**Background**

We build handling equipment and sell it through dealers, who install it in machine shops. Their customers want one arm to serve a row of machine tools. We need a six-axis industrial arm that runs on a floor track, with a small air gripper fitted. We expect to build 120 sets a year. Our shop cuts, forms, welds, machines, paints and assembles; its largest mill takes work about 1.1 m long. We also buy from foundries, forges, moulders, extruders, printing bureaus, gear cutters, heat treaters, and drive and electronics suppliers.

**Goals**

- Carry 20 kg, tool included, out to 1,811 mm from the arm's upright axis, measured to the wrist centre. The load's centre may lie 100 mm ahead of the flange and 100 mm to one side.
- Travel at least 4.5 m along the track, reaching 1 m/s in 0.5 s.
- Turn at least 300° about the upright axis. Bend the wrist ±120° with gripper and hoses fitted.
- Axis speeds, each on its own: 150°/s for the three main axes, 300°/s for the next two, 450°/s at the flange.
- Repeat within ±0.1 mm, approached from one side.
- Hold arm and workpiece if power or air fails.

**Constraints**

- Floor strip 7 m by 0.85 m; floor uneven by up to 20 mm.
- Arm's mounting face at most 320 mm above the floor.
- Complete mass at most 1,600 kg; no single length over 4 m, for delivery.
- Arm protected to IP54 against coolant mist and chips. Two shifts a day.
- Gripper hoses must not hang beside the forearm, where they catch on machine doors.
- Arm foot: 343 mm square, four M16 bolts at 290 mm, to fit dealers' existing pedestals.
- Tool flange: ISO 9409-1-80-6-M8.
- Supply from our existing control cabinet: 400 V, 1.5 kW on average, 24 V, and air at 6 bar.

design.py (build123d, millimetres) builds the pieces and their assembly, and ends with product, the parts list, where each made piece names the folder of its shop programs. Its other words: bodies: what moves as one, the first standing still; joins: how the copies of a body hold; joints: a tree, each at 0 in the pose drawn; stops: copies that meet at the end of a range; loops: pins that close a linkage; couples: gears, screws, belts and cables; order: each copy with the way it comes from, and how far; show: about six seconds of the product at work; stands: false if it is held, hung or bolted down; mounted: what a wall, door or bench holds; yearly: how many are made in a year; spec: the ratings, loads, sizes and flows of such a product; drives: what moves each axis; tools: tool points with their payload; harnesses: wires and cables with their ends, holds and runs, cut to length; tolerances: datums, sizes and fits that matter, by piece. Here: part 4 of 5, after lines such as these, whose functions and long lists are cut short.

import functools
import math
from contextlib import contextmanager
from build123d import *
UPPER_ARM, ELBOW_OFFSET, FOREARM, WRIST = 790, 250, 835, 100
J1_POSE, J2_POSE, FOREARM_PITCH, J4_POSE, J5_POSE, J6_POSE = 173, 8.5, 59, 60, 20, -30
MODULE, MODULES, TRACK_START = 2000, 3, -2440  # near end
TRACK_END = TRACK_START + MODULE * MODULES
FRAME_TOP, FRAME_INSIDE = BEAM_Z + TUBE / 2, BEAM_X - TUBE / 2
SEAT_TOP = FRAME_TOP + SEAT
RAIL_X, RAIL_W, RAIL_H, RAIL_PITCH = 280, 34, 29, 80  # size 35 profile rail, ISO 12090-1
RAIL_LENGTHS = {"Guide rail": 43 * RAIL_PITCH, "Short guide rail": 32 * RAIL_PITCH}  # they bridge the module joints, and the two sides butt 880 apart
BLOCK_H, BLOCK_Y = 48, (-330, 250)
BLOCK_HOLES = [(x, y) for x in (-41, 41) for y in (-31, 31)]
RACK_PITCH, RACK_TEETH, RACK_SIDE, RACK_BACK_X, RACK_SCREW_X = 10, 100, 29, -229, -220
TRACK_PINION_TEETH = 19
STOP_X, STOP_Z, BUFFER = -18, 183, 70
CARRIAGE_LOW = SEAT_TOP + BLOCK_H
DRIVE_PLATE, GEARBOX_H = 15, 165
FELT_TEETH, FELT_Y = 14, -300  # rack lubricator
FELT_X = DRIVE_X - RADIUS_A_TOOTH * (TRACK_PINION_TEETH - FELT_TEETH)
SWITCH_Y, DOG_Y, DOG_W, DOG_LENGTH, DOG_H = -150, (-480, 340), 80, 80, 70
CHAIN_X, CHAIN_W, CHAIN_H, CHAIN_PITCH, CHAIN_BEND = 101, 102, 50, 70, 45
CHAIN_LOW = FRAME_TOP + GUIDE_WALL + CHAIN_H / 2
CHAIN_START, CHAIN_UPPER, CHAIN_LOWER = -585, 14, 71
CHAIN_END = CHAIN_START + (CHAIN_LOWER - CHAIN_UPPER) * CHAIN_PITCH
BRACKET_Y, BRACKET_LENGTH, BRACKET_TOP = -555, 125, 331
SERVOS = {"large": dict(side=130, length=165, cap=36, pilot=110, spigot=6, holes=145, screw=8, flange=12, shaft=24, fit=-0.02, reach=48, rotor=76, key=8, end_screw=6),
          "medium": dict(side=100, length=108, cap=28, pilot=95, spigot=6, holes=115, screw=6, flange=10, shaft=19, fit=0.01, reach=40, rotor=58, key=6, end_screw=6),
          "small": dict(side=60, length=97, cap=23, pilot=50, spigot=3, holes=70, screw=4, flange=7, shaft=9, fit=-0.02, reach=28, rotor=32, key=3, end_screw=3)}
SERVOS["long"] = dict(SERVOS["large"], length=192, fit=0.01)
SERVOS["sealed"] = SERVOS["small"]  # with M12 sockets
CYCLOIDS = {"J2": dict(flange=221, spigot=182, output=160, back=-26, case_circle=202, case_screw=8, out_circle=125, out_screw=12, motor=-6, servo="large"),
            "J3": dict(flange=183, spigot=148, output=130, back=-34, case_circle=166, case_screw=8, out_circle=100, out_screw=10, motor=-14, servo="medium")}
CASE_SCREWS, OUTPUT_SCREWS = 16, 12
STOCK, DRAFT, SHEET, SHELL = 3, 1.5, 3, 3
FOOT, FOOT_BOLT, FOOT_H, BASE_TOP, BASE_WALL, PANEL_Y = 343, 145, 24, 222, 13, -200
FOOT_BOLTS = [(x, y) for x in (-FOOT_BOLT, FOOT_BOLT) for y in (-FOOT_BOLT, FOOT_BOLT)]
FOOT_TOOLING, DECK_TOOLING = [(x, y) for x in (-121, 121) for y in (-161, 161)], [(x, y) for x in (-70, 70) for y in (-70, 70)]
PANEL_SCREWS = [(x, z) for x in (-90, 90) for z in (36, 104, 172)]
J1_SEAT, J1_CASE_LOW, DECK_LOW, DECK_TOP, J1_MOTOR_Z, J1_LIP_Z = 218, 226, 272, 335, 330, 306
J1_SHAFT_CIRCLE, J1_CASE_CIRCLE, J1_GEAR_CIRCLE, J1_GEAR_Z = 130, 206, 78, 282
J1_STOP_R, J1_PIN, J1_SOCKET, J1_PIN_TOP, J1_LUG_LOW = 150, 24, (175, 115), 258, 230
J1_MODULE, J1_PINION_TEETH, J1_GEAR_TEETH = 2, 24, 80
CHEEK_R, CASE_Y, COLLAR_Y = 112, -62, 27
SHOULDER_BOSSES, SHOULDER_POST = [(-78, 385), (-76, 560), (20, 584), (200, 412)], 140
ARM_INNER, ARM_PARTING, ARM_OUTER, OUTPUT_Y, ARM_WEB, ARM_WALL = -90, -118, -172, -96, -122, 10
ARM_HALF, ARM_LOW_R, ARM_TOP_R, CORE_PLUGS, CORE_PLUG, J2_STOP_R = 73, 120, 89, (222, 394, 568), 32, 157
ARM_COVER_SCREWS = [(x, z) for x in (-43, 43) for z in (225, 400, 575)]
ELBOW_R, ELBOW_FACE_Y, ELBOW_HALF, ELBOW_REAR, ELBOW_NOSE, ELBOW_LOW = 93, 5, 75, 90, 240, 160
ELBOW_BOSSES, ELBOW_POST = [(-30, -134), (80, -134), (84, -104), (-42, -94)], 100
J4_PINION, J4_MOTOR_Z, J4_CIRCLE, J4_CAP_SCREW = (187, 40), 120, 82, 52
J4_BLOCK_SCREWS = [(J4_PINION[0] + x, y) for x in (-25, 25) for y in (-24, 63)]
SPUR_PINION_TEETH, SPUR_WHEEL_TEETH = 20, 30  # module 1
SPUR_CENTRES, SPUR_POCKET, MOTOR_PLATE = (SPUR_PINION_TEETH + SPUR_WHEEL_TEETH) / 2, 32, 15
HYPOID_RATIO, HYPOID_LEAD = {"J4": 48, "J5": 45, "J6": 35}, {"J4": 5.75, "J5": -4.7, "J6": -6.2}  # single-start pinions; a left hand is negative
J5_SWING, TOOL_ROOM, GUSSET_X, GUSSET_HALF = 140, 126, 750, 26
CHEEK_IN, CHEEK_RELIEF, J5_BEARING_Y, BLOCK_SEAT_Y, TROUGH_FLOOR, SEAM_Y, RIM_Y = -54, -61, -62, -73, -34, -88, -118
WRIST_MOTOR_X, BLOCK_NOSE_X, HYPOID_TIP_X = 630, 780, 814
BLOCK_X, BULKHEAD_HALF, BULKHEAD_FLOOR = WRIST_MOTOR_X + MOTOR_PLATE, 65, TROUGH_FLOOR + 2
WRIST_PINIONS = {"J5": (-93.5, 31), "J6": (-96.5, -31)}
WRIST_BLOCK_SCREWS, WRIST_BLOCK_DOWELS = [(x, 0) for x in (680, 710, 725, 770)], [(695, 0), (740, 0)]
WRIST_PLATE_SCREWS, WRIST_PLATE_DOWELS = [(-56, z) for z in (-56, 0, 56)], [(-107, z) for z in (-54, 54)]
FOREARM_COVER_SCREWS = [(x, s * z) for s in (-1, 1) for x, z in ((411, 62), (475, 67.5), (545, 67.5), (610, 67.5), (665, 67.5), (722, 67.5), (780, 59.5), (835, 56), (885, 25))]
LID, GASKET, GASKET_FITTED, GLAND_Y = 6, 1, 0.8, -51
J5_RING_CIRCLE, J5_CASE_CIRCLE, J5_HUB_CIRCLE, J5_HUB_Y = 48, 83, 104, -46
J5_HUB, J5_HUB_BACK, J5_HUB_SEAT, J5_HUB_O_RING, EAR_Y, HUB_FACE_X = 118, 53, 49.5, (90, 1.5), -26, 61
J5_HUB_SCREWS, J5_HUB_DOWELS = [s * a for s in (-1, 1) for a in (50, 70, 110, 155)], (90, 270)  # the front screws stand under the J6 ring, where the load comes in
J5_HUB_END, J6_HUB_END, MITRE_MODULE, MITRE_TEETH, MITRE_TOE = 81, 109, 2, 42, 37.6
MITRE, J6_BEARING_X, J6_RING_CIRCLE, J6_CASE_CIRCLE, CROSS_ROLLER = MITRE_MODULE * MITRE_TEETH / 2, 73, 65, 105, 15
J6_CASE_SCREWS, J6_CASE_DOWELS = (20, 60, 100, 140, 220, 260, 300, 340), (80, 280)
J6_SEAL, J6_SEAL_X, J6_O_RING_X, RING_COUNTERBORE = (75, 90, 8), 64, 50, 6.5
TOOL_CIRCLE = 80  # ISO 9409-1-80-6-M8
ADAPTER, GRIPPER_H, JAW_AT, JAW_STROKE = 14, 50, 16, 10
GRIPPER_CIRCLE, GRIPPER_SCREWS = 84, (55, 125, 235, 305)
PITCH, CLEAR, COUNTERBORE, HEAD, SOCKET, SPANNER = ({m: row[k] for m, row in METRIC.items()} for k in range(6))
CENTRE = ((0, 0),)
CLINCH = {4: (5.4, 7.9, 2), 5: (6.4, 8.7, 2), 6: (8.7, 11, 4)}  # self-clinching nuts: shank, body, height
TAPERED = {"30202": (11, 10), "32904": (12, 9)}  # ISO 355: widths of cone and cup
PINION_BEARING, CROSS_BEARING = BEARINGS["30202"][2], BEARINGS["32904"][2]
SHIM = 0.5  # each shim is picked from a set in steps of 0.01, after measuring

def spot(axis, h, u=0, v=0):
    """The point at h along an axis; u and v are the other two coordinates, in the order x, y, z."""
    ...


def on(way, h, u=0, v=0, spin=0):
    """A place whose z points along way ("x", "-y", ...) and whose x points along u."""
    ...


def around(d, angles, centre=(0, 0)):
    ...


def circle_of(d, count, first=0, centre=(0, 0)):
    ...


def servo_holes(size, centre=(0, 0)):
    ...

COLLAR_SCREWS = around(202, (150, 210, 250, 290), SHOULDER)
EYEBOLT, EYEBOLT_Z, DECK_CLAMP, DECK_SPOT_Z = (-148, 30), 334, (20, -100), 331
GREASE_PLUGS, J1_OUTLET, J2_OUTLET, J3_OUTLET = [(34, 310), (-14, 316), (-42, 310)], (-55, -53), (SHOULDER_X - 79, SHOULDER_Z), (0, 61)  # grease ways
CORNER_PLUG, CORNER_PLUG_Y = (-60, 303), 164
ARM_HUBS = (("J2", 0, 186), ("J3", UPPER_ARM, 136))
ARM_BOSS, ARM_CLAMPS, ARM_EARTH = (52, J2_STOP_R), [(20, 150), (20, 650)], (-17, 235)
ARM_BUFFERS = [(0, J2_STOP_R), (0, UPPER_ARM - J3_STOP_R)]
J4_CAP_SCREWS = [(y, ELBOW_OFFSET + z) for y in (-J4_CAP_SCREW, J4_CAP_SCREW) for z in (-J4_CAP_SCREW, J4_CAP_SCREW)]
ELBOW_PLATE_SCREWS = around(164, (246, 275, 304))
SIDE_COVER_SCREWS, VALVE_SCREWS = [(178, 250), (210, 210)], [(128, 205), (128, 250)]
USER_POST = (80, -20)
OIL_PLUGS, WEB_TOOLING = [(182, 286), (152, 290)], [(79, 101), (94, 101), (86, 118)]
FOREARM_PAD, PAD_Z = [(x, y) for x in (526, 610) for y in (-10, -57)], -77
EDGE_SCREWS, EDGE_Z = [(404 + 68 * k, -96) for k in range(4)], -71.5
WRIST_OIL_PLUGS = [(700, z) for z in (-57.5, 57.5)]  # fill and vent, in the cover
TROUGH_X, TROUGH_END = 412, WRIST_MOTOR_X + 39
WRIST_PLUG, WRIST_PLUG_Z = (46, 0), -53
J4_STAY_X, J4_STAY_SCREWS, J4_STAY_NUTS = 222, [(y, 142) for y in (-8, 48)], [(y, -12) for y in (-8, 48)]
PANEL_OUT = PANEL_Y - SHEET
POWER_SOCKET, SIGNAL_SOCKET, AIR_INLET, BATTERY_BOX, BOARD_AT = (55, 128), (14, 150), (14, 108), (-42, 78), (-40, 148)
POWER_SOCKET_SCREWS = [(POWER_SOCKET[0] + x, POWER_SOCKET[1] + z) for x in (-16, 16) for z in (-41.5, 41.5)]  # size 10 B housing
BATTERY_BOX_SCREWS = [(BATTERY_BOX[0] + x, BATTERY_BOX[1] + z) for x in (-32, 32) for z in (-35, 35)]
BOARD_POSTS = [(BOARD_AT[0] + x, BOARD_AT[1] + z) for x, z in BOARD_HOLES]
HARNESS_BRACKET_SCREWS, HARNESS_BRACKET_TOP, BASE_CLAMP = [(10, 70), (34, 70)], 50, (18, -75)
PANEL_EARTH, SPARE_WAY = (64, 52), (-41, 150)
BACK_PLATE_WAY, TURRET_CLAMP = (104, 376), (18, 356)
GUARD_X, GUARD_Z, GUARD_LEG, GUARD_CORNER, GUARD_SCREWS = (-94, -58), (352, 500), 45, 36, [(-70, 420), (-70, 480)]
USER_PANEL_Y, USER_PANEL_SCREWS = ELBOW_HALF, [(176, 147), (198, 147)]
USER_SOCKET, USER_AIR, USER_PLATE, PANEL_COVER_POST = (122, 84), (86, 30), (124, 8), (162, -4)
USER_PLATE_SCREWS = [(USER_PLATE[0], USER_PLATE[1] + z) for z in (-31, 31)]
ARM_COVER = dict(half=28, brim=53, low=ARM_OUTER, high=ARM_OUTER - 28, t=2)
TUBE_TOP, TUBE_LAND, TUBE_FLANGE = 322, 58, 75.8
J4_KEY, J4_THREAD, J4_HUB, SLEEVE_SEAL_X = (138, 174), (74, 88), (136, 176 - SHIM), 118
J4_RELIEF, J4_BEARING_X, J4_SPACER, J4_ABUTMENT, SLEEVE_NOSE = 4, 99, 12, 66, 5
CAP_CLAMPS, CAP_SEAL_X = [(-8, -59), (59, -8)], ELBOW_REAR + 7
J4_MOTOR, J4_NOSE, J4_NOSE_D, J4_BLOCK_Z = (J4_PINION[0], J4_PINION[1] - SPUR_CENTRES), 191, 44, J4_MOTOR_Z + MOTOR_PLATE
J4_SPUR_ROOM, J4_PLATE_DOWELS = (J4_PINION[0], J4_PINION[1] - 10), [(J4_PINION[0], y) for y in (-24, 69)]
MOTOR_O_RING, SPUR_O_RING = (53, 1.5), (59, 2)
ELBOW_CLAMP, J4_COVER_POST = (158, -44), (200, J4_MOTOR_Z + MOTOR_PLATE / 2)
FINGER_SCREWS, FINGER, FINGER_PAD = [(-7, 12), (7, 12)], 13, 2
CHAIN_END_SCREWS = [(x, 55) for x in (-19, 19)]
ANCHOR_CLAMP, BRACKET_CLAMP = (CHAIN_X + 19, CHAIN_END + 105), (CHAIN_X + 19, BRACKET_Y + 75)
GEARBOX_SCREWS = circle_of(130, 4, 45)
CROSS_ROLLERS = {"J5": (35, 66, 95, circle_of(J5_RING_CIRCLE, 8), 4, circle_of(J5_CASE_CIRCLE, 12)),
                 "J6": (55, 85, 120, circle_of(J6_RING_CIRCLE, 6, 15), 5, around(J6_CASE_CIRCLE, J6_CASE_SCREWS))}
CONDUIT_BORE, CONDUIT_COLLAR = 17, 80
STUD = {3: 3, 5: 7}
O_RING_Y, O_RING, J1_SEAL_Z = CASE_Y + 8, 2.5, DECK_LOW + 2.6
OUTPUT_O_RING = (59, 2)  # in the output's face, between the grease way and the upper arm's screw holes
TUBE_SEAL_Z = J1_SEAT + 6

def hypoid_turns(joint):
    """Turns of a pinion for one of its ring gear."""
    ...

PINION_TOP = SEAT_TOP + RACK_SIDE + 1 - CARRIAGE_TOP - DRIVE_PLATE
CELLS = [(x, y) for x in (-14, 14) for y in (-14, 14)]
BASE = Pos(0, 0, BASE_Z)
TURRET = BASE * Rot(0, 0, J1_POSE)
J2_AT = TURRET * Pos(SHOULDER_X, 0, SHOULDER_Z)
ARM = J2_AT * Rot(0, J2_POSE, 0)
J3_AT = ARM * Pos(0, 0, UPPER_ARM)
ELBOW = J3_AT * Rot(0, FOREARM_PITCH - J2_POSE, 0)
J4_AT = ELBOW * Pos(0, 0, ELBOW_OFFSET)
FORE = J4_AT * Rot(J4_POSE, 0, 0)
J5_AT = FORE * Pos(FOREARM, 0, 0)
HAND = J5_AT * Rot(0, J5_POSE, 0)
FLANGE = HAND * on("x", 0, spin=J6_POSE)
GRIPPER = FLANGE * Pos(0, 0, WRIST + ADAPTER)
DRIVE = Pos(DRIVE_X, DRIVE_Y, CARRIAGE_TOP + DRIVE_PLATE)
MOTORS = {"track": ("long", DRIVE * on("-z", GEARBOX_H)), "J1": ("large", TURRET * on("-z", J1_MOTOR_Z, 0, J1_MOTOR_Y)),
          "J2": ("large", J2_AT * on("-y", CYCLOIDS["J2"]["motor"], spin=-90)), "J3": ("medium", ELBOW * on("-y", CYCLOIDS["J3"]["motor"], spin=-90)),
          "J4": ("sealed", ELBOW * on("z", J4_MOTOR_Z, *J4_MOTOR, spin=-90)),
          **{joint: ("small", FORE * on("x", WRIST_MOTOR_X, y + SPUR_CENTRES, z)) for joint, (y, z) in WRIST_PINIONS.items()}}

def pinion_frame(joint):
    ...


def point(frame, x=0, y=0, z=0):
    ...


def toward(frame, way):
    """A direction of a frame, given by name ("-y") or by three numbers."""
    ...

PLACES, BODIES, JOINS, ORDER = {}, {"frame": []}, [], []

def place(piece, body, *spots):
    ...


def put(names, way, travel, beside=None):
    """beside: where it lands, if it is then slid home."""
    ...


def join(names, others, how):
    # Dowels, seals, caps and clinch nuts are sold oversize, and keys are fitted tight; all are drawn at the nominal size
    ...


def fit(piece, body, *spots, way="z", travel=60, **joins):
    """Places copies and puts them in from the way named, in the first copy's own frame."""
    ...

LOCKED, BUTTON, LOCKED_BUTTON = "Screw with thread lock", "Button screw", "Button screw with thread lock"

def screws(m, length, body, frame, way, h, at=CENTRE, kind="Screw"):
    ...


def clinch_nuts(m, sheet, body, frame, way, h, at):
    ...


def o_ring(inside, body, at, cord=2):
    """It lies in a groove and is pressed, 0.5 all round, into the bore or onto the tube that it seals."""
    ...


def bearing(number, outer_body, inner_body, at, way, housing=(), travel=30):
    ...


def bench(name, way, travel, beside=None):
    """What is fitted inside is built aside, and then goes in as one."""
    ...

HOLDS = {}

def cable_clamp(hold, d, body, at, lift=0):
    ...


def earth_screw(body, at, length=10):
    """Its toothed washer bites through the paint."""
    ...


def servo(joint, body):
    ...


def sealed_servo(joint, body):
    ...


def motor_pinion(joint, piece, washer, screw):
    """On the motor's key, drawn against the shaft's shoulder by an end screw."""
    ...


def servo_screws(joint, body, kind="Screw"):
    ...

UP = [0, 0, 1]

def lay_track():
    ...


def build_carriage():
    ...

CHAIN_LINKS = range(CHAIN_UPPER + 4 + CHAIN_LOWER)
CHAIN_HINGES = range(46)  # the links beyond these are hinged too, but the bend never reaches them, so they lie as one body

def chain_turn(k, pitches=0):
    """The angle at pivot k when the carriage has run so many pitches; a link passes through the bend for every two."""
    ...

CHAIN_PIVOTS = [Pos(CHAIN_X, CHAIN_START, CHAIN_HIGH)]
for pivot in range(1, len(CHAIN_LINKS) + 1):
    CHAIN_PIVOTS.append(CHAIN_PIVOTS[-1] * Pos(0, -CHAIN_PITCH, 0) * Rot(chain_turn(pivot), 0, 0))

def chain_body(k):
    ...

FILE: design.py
def lay_chain():
    end = Pos(CHAIN_X, CHAIN_END, CHAIN_LOW)
    fit("Chain moving end", "carriage", CHAIN_PIVOTS[0])
    screws(6, 10, "carriage", Pos(CHAIN_X, CHAIN_START, BRACKET_TOP), "z", 3, CHAIN_END_SCREWS)
    fit("Chain fixed end", "frame", end)
    screws(6, 16, "frame", end, "z", 3 - CHAIN_H / 2, CHAIN_END_SCREWS)
    links, pins = ([place(piece, chain_body(k), CHAIN_PIVOTS[k])[0] for k in CHAIN_LINKS] for piece in ("Chain link", "Chain pivots"))
    pins += place("Chain pivots", "frame", end)
    ORDER.extend({"put": names, "in_place": "threaded"} for names in (links[::2], links[1::2], pins))  # the chain is laid in as one bought length
    cable_clamp("chain top", 30, "carriage", on("z", BRACKET_TOP, *BRACKET_CLAMP, 90), 6)
    cable_clamp("chain foot", 30, "frame", on("z", FRAME_TOP, *ANCHOR_CLAMP, 90), 10)


def bulkhead(piece, thread, body, at):
    fit(piece, body, at)
    fit(f"Panel nut M{thread}", body, at * on("-z", -SHEET), travel=20)


def build_panel():
    out = lambda at: BASE * on("-y", PANEL_OUT, *at)
    panel = fit("Connector panel", "carriage", BASE)
    clinch_nuts(4, panel, "carriage", BASE, "y", PANEL_Y, POWER_SOCKET_SCREWS + BATTERY_BOX_SCREWS)
    clinch_nuts(6, panel, "carriage", BASE, "y", PANEL_Y, [PANEL_EARTH])
    earth_screw("carriage", BASE * on("y", PANEL_Y + CLINCH[6][2], *PANEL_EARTH), 8)
    fit("Blanking grommet", "carriage", BASE * on("-y", PANEL_Y, *SPARE_WAY), snap=panel)
    fit("Power socket", "carriage", out(POWER_SOCKET))
    fit("Battery box", "carriage", out(BATTERY_BOX))
    screws(4, 10, "carriage", BASE, "-y", PANEL_OUT - 4, POWER_SOCKET_SCREWS + BATTERY_BOX_SCREWS)
    bulkhead("Signal socket", 20, "carriage", out(SIGNAL_SOCKET))
    bulkhead("Air union", 14, "carriage", out(AIR_INLET))
    fit("Post M3x10", "carriage", *[BASE * on("y", PANEL_Y, *at) for at in BOARD_POSTS])
    fit("Encoder board", "carriage", BASE * on("y", PANEL_Y + 10, *BOARD_AT))
    screws(3, 6, "carriage", BASE, "y", PANEL_Y + 11.6, BOARD_POSTS)
    with bench("harness bracket", [0, 1, 0], 60):
        bracket = fit("Harness bracket", "carriage", BASE)
        clinch_nuts(5, bracket, "carriage", BASE, "y", PANEL_Y + SHEET, HARNESS_BRACKET_SCREWS)
        clinch_nuts(6, bracket, "carriage", BASE, "-z", HARNESS_BRACKET_TOP - SHEET, [BASE_CLAMP])
    screws(5, 10, "carriage", BASE, "-y", PANEL_OUT, HARNESS_BRACKET_SCREWS)
    cable_clamp("base", 18, "carriage", BASE * on("z", HARNESS_BRACKET_TOP, *BASE_CLAMP, 90))
    fit("Cell", "carriage", *[out(BATTERY_BOX) * on("z" if x * y > 0 else "-z", -17, x, y) for x, y in CELLS])
    fit("Battery lid", "carriage", out(BATTERY_BOX))
    screws(4, 16, "carriage", out(BATTERY_BOX), "z", 12)


def build_j1():
    with bench("J1 unit", UP, 400):
        base = fit("Base", "carriage", BASE)
        fit("Sealing plug", "carriage", *[BASE * Pos(x, y, BASE_TOP) for x, y in DECK_TOOLING], press=base)
        pin = fit("J1 buffer", "carriage", BASE * Pos(0, J1_STOP_R, 0), travel=70, press=base)
        fit("Buffer sleeve", "carriage", BASE * Pos(0, J1_STOP_R, J1_LUG_LOW + 1), travel=30, glue=pin)
        fit("Cable tube", "carriage", BASE)
        with bench("turret and reducer", UP, 150):
            gear = TURRET * Rot(0, 0, 180 / J1_GEAR_TEETH)
            put(place("J1 reducer shaft", "carriage", BASE) + place("J1 reducer case", "turret", TURRET) + place("J1 reducer input", "J1 centre gear", gear), UP, 60)
            o_ring(57, "carriage", BASE * on("-z", TUBE_SEAL_Z), O_RING)
            o_ring(177, "turret", TURRET * Pos(0, 0, J1_SEAL_Z))
            fit("J1 centre gear", "J1 centre gear", gear * Pos(0, 0, J1_GEAR_Z))
            screws(5, 20, "J1 centre gear", gear, "z", J1_GEAR_Z + 10, circle_of(J1_GEAR_CIRCLE, 6))
            with bench("turret and seal", UP, 120):
                turret = fit("Turret", "turret", TURRET)
                fit("Lip seal 58x72x8", "turret", TURRET * Pos(0, 0, J1_LIP_Z), way="-z", travel=100, press=turret)
            screws(10, 40, "turret", TURRET, "-z", DECK_LOW - 25, circle_of(J1_CASE_CIRCLE, 8, 22.5))
        screws(12, 35, "carriage", BASE, "-z", 198, circle_of(J1_SHAFT_CIRCLE, 10))
    screws(16, 45, "carriage", BASE, "z", FOOT_H, FOOT_BOLTS)
    fit("Harness boot", "turret", TURRET * Pos(0, 0, TUBE_TOP + 2), press=turret)
    fit("Eyebolt", "turret", TURRET * on("z", EYEBOLT_Z, *EYEBOLT))
    fit("Screw plug M10", "turret", TURRET * on("z", DECK_SPOT_Z, *J1_OUTLET))
    fit("Screw plug M8", "turret", *[TURRET * on("y", 177, *at) for at in GREASE_PLUGS], TURRET * on("y", CORNER_PLUG_Y, *CORNER_PLUG), TURRET * on("y", CYCLOIDS["J2"]["motor"], *J2_OUTLET))
    with bench("shoulder plate", toward(TURRET, "y"), 200):
        plate = fit("Shoulder plate", "turret", TURRET)
        clinch_nuts(6, plate, "turret", TURRET, "y", COLLAR_Y + SHEET, [TURRET_CLAMP])
        fit("Grommet", "turret", TURRET * on("y", COLLAR_Y, *BACK_PLATE_WAY), snap=plate)
        clinch_nuts(5, plate, "turret", TURRET, "y", COLLAR_Y + SHEET, GUARD_SCREWS)
        fit("Harness guard", "turret", TURRET, way="-y")
        screws(5, 10, "turret", TURRET, "-y", COLLAR_Y - SHEET, GUARD_SCREWS)
        cable_clamp("turret", 18, "turret", TURRET * on("-y", COLLAR_Y, *TURRET_CLAMP, 90), 15)
    screws(6, 10, "turret", TURRET, "y", COLLAR_Y + SHEET, COLLAR_SCREWS)
    cable_clamp("deck", 22, "turret", TURRET * on("z", DECK_SPOT_Z, *DECK_CLAMP, 90), 40)
    with bench("J1 drive", UP, 300):
        sealed_servo("J1", "turret")
        motor_pinion("J1", "J1 pinion", 1.5, 16)
    servo_screws("J1", "turret")


def cycloid(joint, housing, housing_frame, arm_frame):
    """The reducer goes into its housing with an O-ring on its spigot."""
    c = CYCLOIDS[joint]
    with bench(f"{joint} reducer", toward(housing_frame, "-y"), 120):
        put(place(f"{joint} reducer case", housing, housing_frame) + place(f"{joint} reducer output", "upper arm", arm_frame), UP, 60)
        o_ring(c["spigot"] - 4, housing, housing_frame * on("y", O_RING_Y), O_RING)
        face_o_ring(OUTPUT_O_RING, "upper arm", arm_frame * on("y", OUTPUT_Y))
    screws(c["case_screw"], 30, housing, housing_frame, "-y", -75, circle_of(c["case_circle"], CASE_SCREWS))


def cycloid_drive(joint, housing):
    size, at = MOTORS[joint]
    with bench(f"{joint} drive", toward(at, "-z"), 260):
        sealed_servo(joint, housing)
        fit(f"{joint} input gear", f"{joint} rotor", at)
        screws(6, 35, f"{joint} rotor", at, "z", SERVOS[size]["reach"] + 20, kind=LOCKED)
    servo_screws(joint, housing, LOCKED)  # their threads pass into the reducer's grease: anaerobic thread lock seals them


def output_screws(joint, arm_frame):
    c = CYCLOIDS[joint]
    screws(c["out_screw"], {12: 45, 10: 40}[c["out_screw"]], "upper arm", arm_frame, "-y", ARM_WEB, circle_of(c["out_circle"], OUTPUT_SCREWS))


def build_j2():
    cycloid("J2", "turret", J2_AT, ARM)
    cycloid_drive("J2", "turret")
    with bench("upper arm", toward(ARM, "-y"), 150):
        arm = fit("Upper arm", "upper arm", ARM)
        fit("Core plug", "upper arm", *[ARM * on("y", ARM_INNER, 0, z) for z in CORE_PLUGS], snap=arm)
        fit("Screw plug M10", "upper arm", *[ARM * on("-y", ARM_WEB, 0, z) for _, z, _ in ARM_HUBS])
        for joint, at in zip(("J2", "J3"), ARM_BUFFERS):
            fit(f"{joint} buffer", "upper arm", ARM * on("y", ARM_INNER - 1, *at))
        screws(10, 20, "upper arm", ARM, "y", ARM_INNER + 8, [ARM_BOSS])
    output_screws("J2", ARM)
    for hold, at in zip(("arm low", "arm top"), ARM_CLAMPS):
        cable_clamp(hold, 22, "upper arm", ARM * on("-y", ARM_OUTER, *at, 90))
    earth_screw("upper arm", ARM * on("-y", ARM_OUTER, *ARM_EARTH))


def hypoid_pinion(joint, body, gear_block, nose):
    """In two tapered roller bearings, back to back. The shim under its head sets its mounting distance, the one between the cones their preload."""
    at, turning, cone = pinion_frame(joint), f"{joint} pinion", TAPERED["30202"][0]
    front = bearing("30202", body, turning, at * on("-z", nose), "-z", gear_block)
    fit("Pinion shim", turning, at * Pos(0, 0, nose))
    pinion = fit(f"{joint} hypoid pinion", turning, at, travel=nose, press=front)
    fit("J4 pinion sleeve" if joint == "J4" else "Wrist pinion sleeve", turning, at * Pos(0, 0, SPUR_POCKET + cone + SHIM), way="-z", travel=nose)
    fit("Pinion shim", turning, at * Pos(0, 0, SPUR_POCKET + cone), way="-z")
    join(pinion, bearing("30202", body, turning, at * Pos(0, 0, SPUR_POCKET), "-z", gear_block, 50), "press")
    fit("Spur wheel", turning, at * Pos(0, 0, SPUR_POCKET - 14), way="-z")
    fit("Lock nut M8", turning, at * on("-z", SPUR_POCKET - 14))


def face_o_ring(size, body, at):
    """at: on the face, pointing into the groove."""
    fit("O-ring {}x{}".format(*size), body, at * Pos(0, 0, 0.375 * size[1]), way="-z", travel=20)


def wrist_drive(joint, body):
    """The spur pair runs in the hypoid's oil, which the motor's shaft seal and the O-ring under its flange keep in."""
    motor = MOTORS[joint][1]
    face_o_ring(MOTOR_O_RING, body, motor)
    with bench(f"{joint} drive", toward(motor, "-z"), 160):
        servo(joint, body)
        motor_pinion(joint, "Spur pinion", 1, 8)
    servo_screws(joint, body)


def build_j3():
    with bench("elbow", toward(ELBOW, "y"), 60):
        housing = fit("Elbow housing", "elbow", ELBOW)
        cycloid("J3", "elbow", ELBOW, J3_AT)
        bearing("6013", "elbow", "forearm", J4_AT * on("x", 206), "z", housing, 60)
        fit("Lip seal 100x120x10", "elbow", J4_AT * on("x", 229), press=housing)
        fit("Screw plug M8", "elbow", ELBOW * on("y", CYCLOIDS["J3"]["motor"], *J3_OUTLET))
        o_ring(J4_NOSE_D, "elbow", ELBOW * on("-z", ELBOW_LOW + 1.35, *J4_PINION))
        with bench("J4 gear block", toward(ELBOW, "-z"), 330):
            gear_block = fit("J4 gear block", "elbow", ELBOW)
            hypoid_pinion("J4", "elbow", gear_block, J4_NOSE - J4_MOTOR_Z)
            fit("Dowel 4x16", "elbow", *[ELBOW * on("z", J4_BLOCK_Z - 7, *at) for at in J4_PLATE_DOWELS], way="-z", press=gear_block)
            with bench("J4 motor plate", toward(ELBOW, "-z"), 60):
                fit("J4 motor plate", "elbow", ELBOW)
                face_o_ring(SPUR_O_RING, "elbow", ELBOW * on("-z", J4_BLOCK_Z, *J4_SPUR_ROOM))
            wrist_drive("J4", "elbow")
        screws(6, 45, "elbow", ELBOW, "-z", J4_MOTOR_Z + 7, J4_BLOCK_SCREWS)
        cable_clamp("elbow", 22, "elbow", ELBOW * on("-z", J4_MOTOR_Z, *ELBOW_CLAMP, 90))
        fit("Elbow plate", "elbow", ELBOW, way="y", travel=100)
        screws(6, 10, "elbow", ELBOW, "y", ELBOW_FACE_Y + SHEET, ELBOW_PLATE_SCREWS)
        cycloid_drive("J3", "elbow")
    output_screws("J3", J3_AT)

def build_wrist():
    """All its gears share one oil bath, from the motor plate to the flange. Three lip seals close it where it turns, and O-rings under the J5 hub and in the mitre gear.
    A shim under each ring gear and mitre gear sets its backlash."""
    cheek, hub = J5_AT * on("-y", 0), HAND * on("-y", 0)
    at = lambda frame, z: frame * Pos(0, 0, z)
    forearm = fit("Forearm", "forearm", FORE)
    fit("Lip seal 60x72x7", "forearm", cheek * on("-z", 61.5), way="-z", travel=80, press=forearm)
    put(place("J5 bearing outer ring", "forearm", at(cheek, -J5_BEARING_Y)) + place("J5 bearing inner ring", "wrist", at(hub, -J5_BEARING_Y)), toward(cheek, "z"), 80)
    # These threads pass through the wall of the oil bath: anaerobic thread lock seals them, and the ring lies on flange sealant
    screws(4, 16, "forearm", cheek, "z", CROSS_ROLLER - J5_BEARING_Y - RING_COUNTERBORE, circle_of(J5_CASE_CIRCLE, 12), LOCKED)
    with bench("wrist", toward(hub, "-z"), 150):
        housing = fit("Wrist housing", "wrist", HAND)
        fit("Lip seal 55x63x5", "wrist", HAND * on("-x", 36), way="-z", press=housing)
        with bench("hollow mitre gear", toward(FLANGE, "z"), 60):
            fit("Hollow mitre gear", "flange", FLANGE)
            o_ring(54, "flange", at(FLANGE, J6_O_RING_X))
        fit("Lip seal 75x90x8", "wrist", HAND * on("x", J6_SEAL_X), press=housing)
        fit("Mitre gear shim", "flange", at(FLANGE, J6_BEARING_X - SHIM))
        fit("Dowel 4x16", "wrist", *[HAND * on("x", J6_BEARING_X - 7, *p) for p in around(J6_CASE_CIRCLE, J6_CASE_DOWELS)], press=housing)
        put(place("J6 bearing outer ring", "wrist", HAND * on("x", J6_BEARING_X)) + place("J6 bearing inner ring", "flange", at(FLANGE, J6_BEARING_X)), toward(FLANGE, "z"), 60)
        screws(5, 16, "wrist", HAND, "x", J6_BEARING_X + CROSS_ROLLER - RING_COUNTERBORE, around(J6_CASE_CIRCLE, J6_CASE_SCREWS))
        fit("Tool flange", "flange", FLANGE, travel=80)
        screws(5, 30, "flange", FLANGE, "z", WRIST - 6, circle_of(J6_RING_CIRCLE, 6, 15))
        fit("Dowel 4x16", "wrist", *[hub * Pos(x, y, 36) for x, y in around(J5_HUB_CIRCLE, J5_HUB_DOWELS)], press=housing)
        with bench("J5 hub", toward(hub, "z"), 60):
            j5_hub = fit("J5 hub", "wrist", hub)
            face_o_ring(J5_HUB_O_RING, "wrist", at(hub, -J5_HUB_Y))
            cone = bearing("32904", "wrist", "cross shaft", at(hub, -J5_HUB_Y), "-z", j5_hub)
            fit("Cross shaft shim", "cross shaft", at(hub, -J5_HUB_Y - SHIM), way="-z")
            cross = fit("Cross mitre gear", "cross shaft", hub, way="-z", travel=80, press=cone)
            fit("Cross shaft sleeve", "cross shaft", at(hub, CROSS_BEARING - J5_HUB_Y))
        screws(6, 16, "wrist", hub, "z", J5_HUB_SEAT, around(J5_HUB_CIRCLE, J5_HUB_SCREWS), LOCKED_BUTTON)
        fit("Screw plug M8", "wrist", HAND * on("-z", WRIST_PLUG_Z, *WRIST_PLUG))
    fit("J5 gear shim", "wrist", at(hub, CROSS_ROLLER - J5_BEARING_Y))
    ring = fit("J5 ring gear", "wrist", hub)
    screws(5, 40, "wrist", hub, "z", J5_HUB_END + 10, circle_of(J5_RING_CIRCLE, 8))
    fit("Cross shaft shim", "cross shaft", at(hub, J5_HUB_END - SHIM))  # sets the bearings' preload
    bearing("32904", "wrist", "cross shaft", hub * on("-z", J5_HUB_END + CROSS_BEARING), "-z", ring)
    fit("Dowel 6x20", "forearm", *[FORE * on("-y", BLOCK_SEAT_Y + 10, *p) for p in WRIST_BLOCK_DOWELS], press=forearm)
    with bench("wrist gear block", toward(FORE, "-y"), 100):
        gear_block = fit("Wrist gear block", "forearm", FORE)
        for joint in WRIST_PINIONS:
            hypoid_pinion(joint, "forearm", gear_block, BLOCK_NOSE_X - WRIST_MOTOR_X)
        fit("Dowel 4x16", "forearm", *[FORE * on("x", BLOCK_X - 7, *p) for p in WRIST_PLATE_DOWELS], way="-z", press=gear_block)
        with bench("wrist motor plate", toward(FORE, "-x"), 60):
            fit("Wrist motor plate", "forearm", FORE)
            fit("Bulkhead seal", "forearm", FORE, way="x")
        screws(5, 25, "forearm", FORE, "x", WRIST_MOTOR_X + SPUR_POCKET, WRIST_PLATE_SCREWS, LOCKED)
        for joint in WRIST_PINIONS:
            wrist_drive(joint, "forearm")
    screws(6, 30, "forearm", FORE, "-y", BLOCK_SEAT_Y - 19, WRIST_BLOCK_SCREWS, LOCKED)
    fit("Cross shaft shim", "cross shaft", at(hub, J5_HUB_END + CROSS_BEARING))
    fit("J6 ring gear", "cross shaft", hub, press=cross)
    fit("Shaft washer", "cross shaft", at(hub, J6_HUB_END))
    screws(6, 12, "cross shaft", hub, "z", J6_HUB_END + 2.5, kind=LOCKED)
    (seal,) = fit("Cable seal", "forearm", FORE * on("x", TROUGH_X, GLAND_Y), travel=20, snap=forearm)
    HOLDS["seal"] = {"by": seal, "at": point(FORE, TROUGH_X - 5, GLAND_Y), "along": toward(FORE, "x")}
    screws(8, 8, "forearm", FORE, "-z", PAD_Z, FOREARM_PAD, "Set screw with thread lock")  # these blank the threads for the user's equipment
    screws(6, 8, "forearm", FORE, "-z", EDGE_Z, EDGE_SCREWS, LOCKED_BUTTON)
    spindle = fit("J4 spindle", "forearm", FORE * on("x", 0), way="-z")
    screws(8, 25, "forearm", FORE, "-x", 235.5, circle_of(J4_CIRCLE, 8, 22.5))  # the face has flange sealant, as their heads stand in J4's oil
    return spindle


def build_j4():
    axis = FORE * on("x", 0)
    with bench("forearm", toward(FORE, "x"), 200):
        spindle = build_wrist()
        for spin in (0, 180):
            fit("J4 key", "forearm", axis * Rot(0, 0, spin), way="x", press=spindle)
    join(spindle, ["Bearing 6013 inner ring-1"], "press")
    fit("J4 gear shim", "forearm", axis * Pos(0, 0, J4_HUB[1]), way="-z", travel=120)
    fit("J4 ring gear", "forearm", axis, way="-z", travel=120)
    fit("Preload shim", "forearm", axis * on("-z", J4_HUB[0]), travel=100)
    o_ring(57, "forearm", axis * on("-z", SLEEVE_SEAL_X))
    fit("J4 sleeve", "forearm", axis * Pos(0, 0, 112), way="-z", travel=100)
    with bench("J4 cap", toward(J4_AT, "-x"), 60):
        cap = fit("J4 rear cap", "elbow", J4_AT * on("x", 0))
        o_ring(127, "elbow", J4_AT * on("x", CAP_SEAL_X))
        fit("Lip seal 70x85x8", "elbow", J4_AT * on("-x", 126), way="-z", press=cap)
    screws(6, 20, "elbow", ELBOW, "-x", ELBOW_REAR - 8, J4_CAP_SCREWS)
    bearing("6912", "elbow", "forearm", J4_AT * on("x", J4_BEARING_X), "-z", cap, 60)
    fit("J4 nut spacer", "forearm", axis * on("-z", J4_BEARING_X))
    fit("J4 lock nut", "forearm", axis * on("-z", J4_BEARING_X - J4_SPACER))
    cable_clamp("wrist lines", 10, "elbow", J4_AT * on("-x", ELBOW_REAR - 8, *CAP_CLAMPS[0], -90), 20)
    cable_clamp("tool lines", 22, "elbow", J4_AT * on("-x", ELBOW_REAR - 8, *CAP_CLAMPS[1], 180), 25)


def cover(piece, body, frame, face, bosses, post):
    with bench(piece.lower(), toward(frame, "y"), post + 60):
        shell = fit(piece, body, frame)
        fit("Insert M5", body, *[frame * on("-y", face + post, *at) for at in bosses], press=shell)  # knurled, and melted in with a hot iron
        fit(f"Post M5x{post}", body, *[frame * on("-y", face + post, *at) for at in bosses])
    screws(5, 10, body, frame, "-y", face - SHEET, bosses)


def dress():
    fit(f"Post M5x{USER_PANEL_Y - ELBOW_FACE_Y}", "elbow", ELBOW * on("y", ELBOW_FACE_Y, *USER_POST))
    with bench("user panel", toward(ELBOW, "y"), 80):
        panel = fit("User panel", "elbow", ELBOW)
        clinch_nuts(4, panel, "elbow", ELBOW, "-y", USER_PANEL_Y, USER_PLATE_SCREWS)
        clinch_nuts(5, panel, "elbow", ELBOW, "-y", USER_PANEL_Y, [PANEL_COVER_POST])
        face = USER_PANEL_Y + SHEET
        fit("Post M5x17", "elbow", ELBOW * on("y", face, *PANEL_COVER_POST))
        bulkhead("Tool socket", 16, "elbow", ELBOW * on("y", face, *USER_SOCKET))
        bulkhead("Air union", 14, "elbow", ELBOW * on("y", face, *USER_AIR))
        fit("Spare port cover", "elbow", ELBOW * on("y", face, *USER_PLATE))
        screws(4, 10, "elbow", ELBOW, "y", face + 4, USER_PLATE_SCREWS)
    screws(5, 10, "elbow", ELBOW, "y", face, [*USER_PANEL_SCREWS, USER_POST])
    with bench("panel", [0, -1, 0], 160):
        build_panel()
    screws(6, 10, "carriage", BASE, "-y", PANEL_OUT, PANEL_SCREWS)  # on a bead of sealant
    put(place("Valve", "elbow", ELBOW) + place("Valve coil", "elbow", ELBOW), toward(ELBOW, "y"), 60)
    screws(4, 25, "elbow", ELBOW, "y", ELBOW_HALF + 20, VALVE_SCREWS)
    fit("Screw plug M10", "elbow", *[ELBOW * on("y", ELBOW_HALF, *at) for at in OIL_PLUGS])
    fit("Conduit collar", "flange", FLANGE * Pos(0, 0, CONDUIT_COLLAR), press=["Tool flange-1"])
    fit("Dowel 8x16", "flange", FLANGE * Pos(TOOL_CIRCLE / 2, 0, WRIST - 8), press=["Tool flange-1"])
    fit("Tool adapter", "flange", FLANGE * Pos(0, 0, WRIST))
    screws(8, 16, "flange", FLANGE, "z", WRIST + ADAPTER - 8.5, circle_of(TOOL_CIRCLE, 6, 30))
    jaws = [GRIPPER * on("z", GRIPPER_H, spin=spin) for spin in (0, 180)]
    put(place("Gripper body", "flange", GRIPPER) + place("Gripper jaw", "jaw 1", jaws[0]) + place("Gripper jaw", "jaw 2", jaws[1]), toward(GRIPPER, "z"), 60)
    screws(6, 35, "flange", GRIPPER, "z", 23, around(GRIPPER_CIRCLE, GRIPPER_SCREWS))
    for k, s in enumerate((1, -1)):
        finger = fit("Finger", f"jaw {k + 1}", jaws[0] * Pos(0, s * (JAW_AT - FINGER / 2), 0), travel=100)
        fit("Finger pad", f"jaw {k + 1}", jaws[0] * Pos(0, s * (JAW_AT - FINGER - FINGER_PAD / 2), 0), glue=finger)
        screws(5, 30, f"jaw {k + 1}", jaws[k], "y", JAW_AT + 18, FINGER_SCREWS)
    fit("Forearm gasket", "forearm", FORE, way="-y")
    fit("Forearm cover", "forearm", FORE * Pos(0, -GASKET_FITTED, 0), way="-y")
    screws(4, 16, "forearm", FORE, "-y", RIM_Y - GASKET_FITTED - LID, FOREARM_COVER_SCREWS, BUTTON)
    fit("Screw plug M8", "forearm", *[FORE * on("-y", RIM_Y - GASKET_FITTED - LID, *p) for p in WRIST_OIL_PLUGS])
    fit("Arm cable cover", "upper arm", ARM, way="-y")
    screws(6, 10, "upper arm", ARM, "-y", ARM_OUTER - ARM_COVER["t"], ARM_COVER_SCREWS[1:])
    earth_screw("upper arm", ARM * on("-y", ARM_OUTER - ARM_COVER["t"], *ARM_COVER_SCREWS[0]), 12)
    cover("Shoulder cover", "turret", TURRET, COLLAR_Y + SHEET, SHOULDER_BOSSES, SHOULDER_POST)
    cover("Elbow cover", "elbow", ELBOW, ELBOW_FACE_Y + SHEET, ELBOW_BOSSES, ELBOW_POST)
    fit("Post M5x20", "elbow", ELBOW * on("y", USER_PANEL_Y, *J4_COVER_POST))
    with bench("J4 motor cover", toward(ELBOW, "x"), 100):
        stay = fit("J4 cover stay", "elbow", ELBOW)
        clinch_nuts(5, stay, "elbow", ELBOW, "-x", J4_STAY_X, J4_STAY_NUTS)
        fit("J4 motor cover", "elbow", ELBOW, way="x", travel=100)
        screws(5, 10, "elbow", ELBOW, "x", J4_STAY_X + SHEET + SHELL, J4_STAY_NUTS)
    screws(5, 16, "elbow", ELBOW, "x", J4_STAY_X + SHEET + SHELL, J4_STAY_SCREWS)
    for x, z in (J4_COVER_POST, PANEL_COVER_POST):  # on the cover's drafted side
        screws(5, 10, "elbow", ELBOW, "y", 99 - (x - HEAD[5] / 2 - 148) * math.tan(math.radians(1)), [(x, z)])
    fit("Side cover", "elbow", ELBOW, way="y")
    screws(5, 10, "elbow", ELBOW, "y", ELBOW_HALF + SHELL, SIDE_COVER_SCREWS)


for stage in (lay_track, build_carriage, build_j1, build_j2, build_j3, build_j4, dress, lay_chain):
    stage()

# ================================================================ pieces
YELLOW, PALE, GREY, BLACK = "#f2d91c paint", "#dcd8c0 paint", "#45463c paint", "#1c1c1a paint"
STEEL, ALLOY, CASE_STEEL, CAST_ALUMINIUM, ALUMINIUM = "mild steel S235", "alloy steel 42CrMo4", "case-hardening steel 16MnCr5", "aluminium A356", "aluminium 6061-T6"
MADE = {(STEEL, PALE): ["Beam", "Rack beam", "Cross member", "End plate", "Rack seat", "Rail seat", "Foot lug", "Stop plate", "Guide tab", "Chain anchor", "Carriage plate", "Chain guide"],
        (STEEL, "zinc steel"): ["Floor plate", "Switch flag", "Adapter plate", "Drive plate", "Push block", "Harness bracket", "J4 cover stay"],
        (STEEL, BLACK): ["Chain bracket", "Stop dog"],
        (STEEL, GREY): ["Connector panel"],
        (STEEL, YELLOW): ["Shoulder plate", "Harness guard", "Elbow plate", "User panel", "Arm cable cover"],
        ("cast iron", GREY): ["Base"],
        ("cast iron", YELLOW): ["Upper arm"],
        ("ductile iron", YELLOW): ["Turret"],
        (CAST_ALUMINIUM, YELLOW): ["Elbow housing", "Forearm", "Wrist housing"],
        ("ABS V0", "#f2d91c plastic"): ["Shoulder cover", "Elbow cover", "J4 motor cover", "Side cover"],
        ("aluminium 5052-H32", YELLOW): ["Forearm cover"],
        (ALUMINIUM, "aluminium"): ["J4 gear block", "J4 motor plate", "Wrist gear block", "Wrist motor plate", "J4 rear cap", "Tool adapter", "Finger"],
        (CASE_STEEL, "steel"): ["Track pinion", "Spur pinion", "Spur wheel"],
        ("steel C45", "blackened steel"): ["Cable tube", "J4 sleeve", "J4 nut spacer", "J4 pinion sleeve", "Wrist pinion sleeve", "Cross shaft sleeve"],
        ("rubber NBR", "black rubber"): ["Forearm gasket", "Bulkhead seal", "Finger pad"],
        ("stainless steel 304", "steel"): ["J4 gear shim", "J5 gear shim", "Mitre gear shim"],
        (ALLOY, "blackened steel"): ["J4 spindle", "J5 hub", "Tool flange", "J1 buffer"]}
PIECES = {name: {"folder": name.lower().replace(" ", "_"), "material": material, "finish": finish} for (material, finish), names in MADE.items() for name in names}


def threads(m, h0, h1, axis="z", at=CENTRE, male=False, pitch=None):
    return [{"male": male, "d": m, "pitch": pitch or PITCH[m], "from": spot(axis, h0, u, v), "to": spot(axis, h1, u, v)} for u, v in at]


def buy(piece, name, grams, finish="steel", material="steel", tapped=()):
    PIECES[piece] = {"bought": name, "grams": grams, "finish": finish, "material": material, **({"threads": list(tapped)} if tapped else {})}


PIECES["J4 spindle"]["threads"] = threads(60, *J4_THREAD, male=True, pitch=2)
STANDARDS = {"Screw": "ISO4762", LOCKED: "ISO4762", "Earth screw": "ISO4762", BUTTON: "ISO7380", LOCKED_BUTTON: "ISO7380", "Set screw": "ISO4026", "Set screw with thread lock": "ISO4026", "Bolt": "ISO4017",
             "Nut": "ISO4032", "Thin nut": "ISO4035", "Stud": "ROD", "Lock nut": "ISO7040", "Clinch nut": "CLINCH", "Washer": "ISO7089", "Dowel": "ISO2338"}
for piece in PLACES:
    kind, _, size = piece.rpartition(" ")
    if kind in STANDARDS:
        PIECES[piece] = {"bought": f"{STANDARDS[kind]} {size}", "finish": "blackened steel" if kind == "Screw" or "thread lock" in kind else "zinc steel"}
    elif kind == "O-ring":
        PIECES[piece] = {"bought": f"ORING {size}", "material": "rubber NBR"}
    elif kind == "Lip seal":
        buy(piece, f"radial shaft seal {size} FKM", 20, "black rubber", "rubber FKM")
    elif kind == "Cable clamp":
        buy(piece, f"rubber-lined cable clip DIN 3016, {size} mm", 12, "black rubber")
    elif kind == "Spacer":
        buy(piece, f"spacer sleeve 6.4 x 12 x {size}", round(0.6 * int(size)), "zinc steel")
    elif kind == "Panel nut":
        buy(piece, f"panel nut {size}x1", 3, "nickel", "brass", threads(int(size[1:]), 0, 4, pitch=1))
PIECES["Insert M5"] = {"bought": "INSERT M5x8"}
for number, grams in (("30202", 54), ("32904", 56), ("6912", 190), ("6013", 440)):
    for ring, share in (("inner", 0.7), ("outer", 0.3)) if number in TAPERED else (("inner", 0.5), ("outer", 0.5)):
        buy(f"Bearing {number} {ring} ring", f"tapered roller bearing {number}" if number in TAPERED else f"sealed deep-groove ball bearing {number}-2RS", round(share * grams))
for joint, grams in (("J5", 620), ("J6", 1000)):
    for ring in ("inner", "outer"):
        buy(f"{joint} bearing {ring} ring", f"sealed crossed-roller bearing {CROSS_ROLLERS[joint][0]} x {CROSS_ROLLERS[joint][2]} x {CROSS_ROLLER}, rings drilled to order", grams / 2, "blackened steel")

# kW, rated N m, brake N m, top rpm, amps, grams
RATINGS = {"track": (2.5, 12, 12, 4500, 6, 13000), "J1": (2, 10, 12, 4500, 5, 11500), "J2": (2.5, 12, 12, 4500, 6, 11500), "J3": (1, 4.8, 5, 4500, 2.6, 5200),
           **dict.fromkeys(("J4", "J5", "J6"), (0.5, 1.3, 1.3, 6000, 1.6, 1700))}
for joint, (kw, torque, brake, rpm, amps, grams) in RATINGS.items():
    s, piece = SERVOS[MOTORS[joint][0]], joint.capitalize()
    name = f"{joint} AC servo motor 400 V {kw} kW {torque} N m {rpm} rpm, {s['side']} mm flange, with 24 V brake {brake} N m, shaft seal and absolute encoder"
    buy(f"{piece} motor stator", name, round(0.72 * grams), BLACK)
    buy(f"{piece} motor rotor", name, round(0.24 * grams), tapped=threads(s["end_screw"], s["reach"], s["reach"] - 3 * s["end_screw"]))
    buy(f"{piece} encoder", name, round(0.04 * grams), "#d9262c plastic", "PBT-GF30")
name = "hollow cycloidal reducer 36.75:1, 980 N m, 230 across, built to order, with angular-contact main bearings and seal"
buy("J1 reducer shaft", name, 6800, tapped=threads(12, J1_SEAT, J1_SEAT + 19, at=circle_of(J1_SHAFT_CIRCLE, 10)))
buy("J1 reducer case", name, 8000, BLACK)
buy("J1 reducer input", name, 1100, tapped=threads(5, J1_GEAR_Z, J1_GEAR_Z - 12, at=circle_of(J1_GEAR_CIRCLE, 6)))
# The reducer's maker supplies its centre gear and input gear, with their flanks ground after hardening
name = f"case-hardened and ground spur gear pair, module {J1_MODULE}, {J1_PINION_TEETH} and {J1_GEAR_TEETH} teeth, ISO 1328 grade 5"
buy("J1 centre gear", name, 2200)
buy("J1 pinion", name, 320)
for joint, name, grams in (("J2", "cycloidal reducer RV-125N 145:1, 1225 N m", 13900), ("J3", "cycloidal reducer RV-60N 145:1, 600 N m", 8900)):
    c, name = CYCLOIDS[joint], name + ", with angular-contact main bearings and seal, flanges machined to order"
    buy(f"{joint} reducer case", name, round(0.35 * grams), "blackened steel")
    buy(f"{joint} reducer output", name, round(0.62 * grams), tapped=threads(c["out_screw"], OUTPUT_Y, OUTPUT_Y + 22, "y", circle_of(c["out_circle"], OUTPUT_SCREWS)))
    buy(f"{joint} input gear", name, round(0.03 * grams))
# Hypoid and mitre pairs are cut, case-hardened and lapped to order by a gear maker
for joint, grams in (("J4", 1190), ("J5", 370), ("J6", 500)):
    name = f"{joint} hypoid gear pair {HYPOID_RATIO[joint]}:1, lapped pinion and ring gear"
    buy(f"{joint} ring gear", name, grams)
    buy(f"{joint} hypoid pinion", name, 130 if joint == "J4" else 240, tapped=threads(8, 18.5, 7, male=True))
name = f"lapped mitre gear pair, module {MITRE_MODULE}, {MITRE_TEETH} teeth"
buy("Cross mitre gear", name, 410, tapped=threads(6, J6_HUB_END - 0.5, J6_HUB_END - 12.5))
buy("Hollow mitre gear", name, 590, tapped=threads(5, J6_BEARING_X - SHIM, J6_BEARING_X - 12, at=circle_of(J6_RING_CIRCLE, 6, 15)))
name = "low-backlash planetary gearbox 10:1, size 115, 140 N m, with clamp hub"
buy("Gearbox housing", name, 3600, "#c9c2bd paint", tapped=threads(8, 0, 16, at=GEARBOX_SCREWS))
buy("Gearbox adapter", name, 2400, "#1d5a96 paint", "aluminium", threads(8, GEARBOX_H, GEARBOX_H - 18, at=servo_holes("large")))
buy("Gearbox output", name, 2200, tapped=threads(10, PINION_TOP - 28, PINION_TOP - 4))
buy("Gearbox input", name, 600)
name = "profile rail guide size 35 (HGW35) with flanged ball blocks"
for piece, length in RAIL_LENGTHS.items():
    buy(piece, name, round(6.3 * length))
buy("Runner block", name, 1560, tapped=threads(10, BLOCK_H, 30, at=BLOCK_HOLES))
for piece in ("Rack seat bed", "Rail seat bed"):
    buy(piece, "pourable steel-filled epoxy resin for chocking", 500, "#b9b6a6 plastic", "epoxy")
buy("Rail cap", "rail bolt cap C8", 0.5, "#2c9a48 plastic", "acetal (POM)")
buy("Aligning screw", "eccentric clamp screw M6x10", 7, "blackened steel", tapped=threads(6, 0, -10, male=True))
buy("Rack", "hardened and ground helical gear rack, module 3, 29 x 29, five lengths of 1000 mm and two of 500 mm", 33500, "blackened steel")
buy("Pinion washer", "hardened shaft end washer 10.5 x 36 x 7", 51)
buy("Retaining washer M6", "fender washer 6.4 x 30 x 1.5", 8)
buy("Retaining washer M3", "fender washer 3.2 x 12 x 1", 1)
buy("Pinion shim", "shim ring 15 x 21 x 0.5, picked from a set", 0.7)
buy("Cross shaft shim", "shim ring 20 x 26 x 0.5, picked from a set", 0.8)
buy("Preload shim", "shim ring DIN 988 60 x 75 x 0.5, picked from a set", 6)
buy("Earth washer", "toothed contact washer 6.4 x 12 x 1.4", 1, "zinc steel")
buy("Shaft washer", "hardened shaft end washer 6.4 x 26 x 2.5", 10)
buy("Felt pinion", "helical felt lubricating pinion, module 3, 14 teeth, on its axle", 15, "#55524a felt", "felt")
buy("Felt pinion axle", "helical felt lubricating pinion, module 3, 14 teeth, on its axle", 70, tapped=threads(10, 0, 11, male=True))
buy("Lubricator", "automatic lubricator 125 ml", 250, "#b9b4ad plastic", "PA6", threads(10, 0, -11, male=True))
buy("Grease tee", "grease nipple tee for 4 mm tube, on an M10 stud", 40, "nickel", "brass", threads(10, 0, -10, male=True))
buy("Grease elbow", "elbow fitting M6 for 4 mm grease tube", 12, "nickel", "brass", threads(6, 0, -7, male=True))
buy("Levelling foot", "steel levelling foot M16 x 80, 40 mm pad, 30 kN", 200, "zinc steel", tapped=threads(16, 18, 80, male=True))
buy("Hold-down washer", "thick washer DIN 7349 17 x 40 x 6", 48, "zinc steel")
buy("Overtravel switch", "inductive proximity switch 24 V, 20 mm range, two normally closed channels", 180, "black plastic", "PBT-GF30")
buy("Track buffer", "cellular polyurethane buffer 70 x 70, 400 J, M12 stud", 280, "black rubber", "rubber", threads(12, 0, -18, male=True))
buy("Buffer sleeve", "rubber sleeve 24 x 27 x 26", 4, "black rubber", "rubber NBR")
buy("J2 buffer", "steel stop pin with rubber buffer 50 x 42, M16 stud 10.9", 330, "black rubber", tapped=threads(16, 0, -24, male=True))
buy("J3 buffer", "steel stop pin with rubber buffer 44 x 24, M16 stud 10.9", 190, "black rubber", tapped=threads(16, 0, -24, male=True))
name = "energy chain 42 x 75, R 90, pitch 70"
for piece, grams, finish in (("Chain link", 110, "black plastic"), ("Chain pivots", 8, "#d8b622 plastic"), ("Chain moving end", 80, "black plastic"), ("Chain fixed end", 90, "black plastic")):
    buy(piece, name, grams, finish, "PA6-GF30")
buy("Eyebolt", "eyebolt DIN 580 M10", 110, YELLOW, tapped=threads(10, 0, -17, male=True))
for m in (8, 10):
    buy(f"Screw plug M{m}", f"sealing screw plug M{m}", m, "blackened steel", tapped=threads(m, 0, -8, male=True))
buy("Core plug", "snap-in blanking plug 32 mm", 6, "black plastic", "HDPE")
buy("Cable seal", "slit sealing grommet for a 26 mm hole and a 10 mm cable", 10, "black rubber", "rubber NBR")
buy("Conduit collar", f"split rubber collar for size {CONDUIT_BORE} conduit, 50 mm", 25, "black rubber", "rubber NBR")
buy("Grommet", "open grommet 40 x 46 x 3", 6, "black rubber", "rubber NBR")
buy("Blanking grommet", "oval blanking grommet for a 44 x 22 hole", 7, "#cfc8a0 plastic", "TPE")
buy("Harness boot", "slit rubber boot for a 60 mm bore and an 18 mm cable", 20, "black rubber", "rubber NBR")
buy("Sealing plug", "expanding sealing plug 7 mm", 2, "zinc steel")
buy("J4 lock nut", "slotted shaft nut M60x2 with locking insert", 160, tapped=threads(60, 0, 11, pitch=2))
buy("J4 key", "low parallel key DIN 6885-3 8 x 5 x 36", 11)
name = "modular heavy-duty panel socket size 10 B, with a 20-pole module 500 V 16 A (Han EEE), a 17-pole module 160 V 10 A (Han DDD) and two leading earth contacts on its frame"
buy("Power socket", name, 220, "#a9a59a paint", "aluminium")
buy("Signal socket", "M23 panel socket, 19 poles", 50, "nickel", "brass", threads(20, 0, -14, male=True, pitch=1))
buy("Tool socket", "M12 panel socket, 4 poles", 25, "black plastic", "brass", threads(16, 0, -14, male=True, pitch=1))
buy("Air union", "push-in bulkhead union for 6 mm hose", 25, "nickel", "brass", threads(14, 0, -14, male=True, pitch=1))
buy("Battery box", "panel battery holder for four C cells", 70, "black plastic", "ABS", threads(4, 8, -6))
buy("Battery lid", "battery holder lid with contact straps", 18, "black plastic", "ABS")
buy("Cell", "alkaline C cell LR14 1.5 V", 68, "nickel")
for m, length in ((3, 10), (5, 17), (5, 20), (5, SHOULDER_POST), (5, ELBOW_POST), (5, USER_PANEL_Y - ELBOW_FACE_Y)):
    buy(f"Post M{m}x{length}", f"hexagon stand-off M{m} x {length}, male and female", round(0.0066 * SPANNER[m] ** 2 * length), "zinc steel",
        tapped=threads(m, 0, -STUD[m], male=True) + threads(m, length, length - 2 * m - 1))
buy("Spare port cover", "connector blanking cover 36 x 76", 60, "#3b4046 paint", "aluminium")
buy("Valve", "5/2 solenoid valve 24 V 1 W, spring return, with push-in fittings", 110, "#8d8a86 paint", "aluminium")
buy("Valve coil", "5/2 solenoid valve 24 V 1 W, spring return, with push-in fittings", 40, "#c8504c plastic", "PA6")
name = "parallel gripper with pneumatic cylinder and pressure-holding valve, bore 63, 6 bar, 900 N a jaw, stroke 10 a jaw"
buy("Gripper body", name, 1100, "#b8ad98 paint", "aluminium")
buy("Gripper jaw", name, 180, "blackened steel")
PIECES["Encoder board"] = {"folder": "encoder_board", "material": "FR4", "finish": "green"}

# ================================================================ joints and drives
TRAVEL = [TRACK_START + BUFFER - DOG_Y[0] + DOG_LENGTH / 2, TRACK_END - BUFFER - DOG_Y[1] - DOG_LENGTH / 2]
ELBOW_POSE = FOREARM_PITCH - J2_POSE


def hinge(name, fixed, moves, frame, way="z", span=None, pose=0, **words):
    limits = {"range": [v - pose for v in span]} if span else {}
    return {"name": name, "type": "hinge", "on": fixed, "moves": moves, "at": point(frame), "axis": toward(frame, way), **limits, **words}


def couple(follows, drive, ratio, follower, driver, **words):
    return {"follows": follows, "drive": drive, "ratio": ratio, "between": [follower, driver], **words}


CARRIES_MOTOR = {"track": "carriage", "J1": "turret", "J2": "turret", "J3": "elbow", "J4": "elbow", "J5": "forearm", "J6": "forearm"}
# The arm's ranges are the controller's. J1, J2 and J3 have padded stops just beyond them.
JOINTS = [{"name": "track", "type": "slide", "on": "frame", "moves": "carriage", "at": [RAIL_X, 0, SEAT_TOP + RAIL_H / 2], "axis": [0, 1, 0], "range": TRAVEL},
          hinge("J1", "carriage", "turret", BASE * Pos(0, 0, 250), "z", (-170, 170), J1_POSE - 90),
          hinge("J2", "turret", "upper arm", J2_AT * Pos(0, CASE_Y, 0), "y", (-100, 160), J2_POSE),
          hinge("J3", "upper arm", "elbow", J3_AT * Pos(0, CASE_Y, 0), "y", (-185, 85), ELBOW_POSE),
          hinge("J4", "elbow", "forearm", J4_AT * Pos(215, 0, 0), "x", (-200, 200), J4_POSE),
          hinge("J5", "forearm", "wrist", J5_AT * Pos(0, -70, 0), "y", (-J5_SWING, J5_SWING), J5_POSE),
          hinge("J6", "wrist", "flange", FLANGE * Pos(0, 0, 80), "z", (-270, 270), J6_POSE),  # J5 and J6 as limited with tool lines through the wrist
          *[{"name": f"jaw {k}", "type": "slide", "on": "flange", "moves": f"jaw {k}", "at": point(GRIPPER, 0, 30 * s, GRIPPER_H - 9), "axis": toward(GRIPPER, (0, s, 0)), "range": [-1, JAW_STROKE - 1]} for k, s in ((1, 1), (2, -1))],
          hinge("track pinion", "carriage", "track pinion", DRIVE),
          hinge("felt pinion", "carriage", "felt pinion", Pos(FELT_X, FELT_Y, CARRIAGE_LOW - 33)),
          hinge("J1 centre gear", "turret", "J1 centre gear", BASE * Pos(0, 0, 260)),
          hinge("cross shaft", "wrist", "cross shaft", HAND * Pos(0, -65, 0), "-y"),
          *[hinge(f"{joint} pinion", CARRIES_MOTOR[joint], f"{joint} pinion", MOTORS[joint][1] * Pos(-SPUR_CENTRES, 0, SPUR_POCKET)) for joint in HYPOID_RATIO],
          *[hinge(f"{joint} rotor", body, f"{joint} rotor", MOTORS[joint][1]) for joint, body in CARRIES_MOTOR.items()],
          *[hinge(chain_body(k), chain_body(k - 1), chain_body(k), CHAIN_PIVOTS[k], "x", (0, CHAIN_BEND), chain_turn(k), limp=True) for k in CHAIN_HINGES]]

# The J6 train passes through the J5 axis, so its pinion and motor also turn when J5 does; the couples count J6 alone
COUPLES = [couple("track pinion", "track", 360 / (RACK_PITCH * TRACK_PINION_TEETH), "Track pinion-1", "Rack-1"),
           couple("felt pinion", "track", 360 / (RACK_PITCH * FELT_TEETH), "Felt pinion-1", "Rack-1"),
           couple("track rotor", "track pinion", -10, "Gearbox input-1", "Gearbox output-1", unit=True),
           couple("J1 centre gear", "J1", 36.75, "J1 reducer input-1", "J1 reducer shaft-1", unit=True),
           couple("J1 rotor", "J1 centre gear", J1_GEAR_TEETH / J1_PINION_TEETH, "J1 pinion-1", "J1 centre gear-1"),
           couple("J2 rotor", "J2", -145, "J2 input gear-1", "J2 reducer output-1", unit=True),
           couple("J3 rotor", "J3", 145, "J3 input gear-1", "J3 reducer output-1", unit=True),
           couple("cross shaft", "J6", -1, "Cross mitre gear-1", "Hollow mitre gear-1"),
           *[couple(f"{joint} pinion", drive, hypoid_turns(joint) * way, f"{joint} hypoid pinion-1", f"{joint} ring gear-1") for joint, drive, way in (("J4", "J4", 1), ("J5", "J5", -1), ("J6", "cross shaft", 1))],
           *[couple(f"{joint} rotor", f"{joint} pinion", -SPUR_WHEEL_TEETH / SPUR_PINION_TEETH, f"Spur pinion-{k + 1}", f"Spur wheel-{k + 1}") for k, joint in enumerate(HYPOID_RATIO)]]
# rated and peak at the joint: motor torque x ratio x efficiency (0.9 rack, 0.8 cycloidal, 0.65 hypoid), or the reducer's rating if lower
OUTPUTS = {"track": (3400, 4600, 1000), "J1": (980, 2400, 195), "J2": (1225, 3060, 175), "J3": (540, 1500, 180), "J4": (60, 150, 360), "J5": (57, 140, 360), "J6": (42, 100, 550)}
DRIVES = [{"joint": joint, "by": [f"{joint.capitalize()} motor stator-1", f"{joint.capitalize()} motor rotor-1"], "rated": rated, "peak": peak, "speed": speed, "brake": True, **({"with": "J5"} if joint == "J6" else {})}
          for joint, (rated, peak, speed) in OUTPUTS.items()]
DRIVES += [{"joint": f"jaw {k}", "by": ["Gripper body-1", f"Gripper jaw-{k}"], "rated": 900, "peak": 900, "speed": 100} for k in (1, 2)]  # one piston and wedge move both jaws


RUN = 20


def traverse(stations, arm_from, arm_to):
    return [{"move": {"track": CHAIN_PITCH * pitches, **{chain_body(k): chain_turn(k, pitches) - chain_turn(k) for k in range(CHAIN_UPPER, CHAIN_UPPER + RUN // 2 + 6)},
                      **{joint: arm_from[joint] + (arm_to[joint] - arm_from[joint]) * (n + 1) / len(stations) for joint in arm_from}}, "seconds": 0.08, "steady": True}
            for n, pitches in enumerate(stations)]


HOME = dict(J1=0, J2=0, J3=0, J4=0, J5=0, J6=0)
PICK, LIFTED = dict(J2=28, J3=-32, J4=-60, J5=15, J6=30), dict(J1=0, J2=0, J3=-35, J4=-60, J5=46, J6=30)
OVER, SET_DOWN = dict(J1=-173, J2=0, J3=-35, J4=-60, J5=46, J6=210), dict(J1=-173, J2=36, J3=-55, J4=-60, J5=30, J6=210)
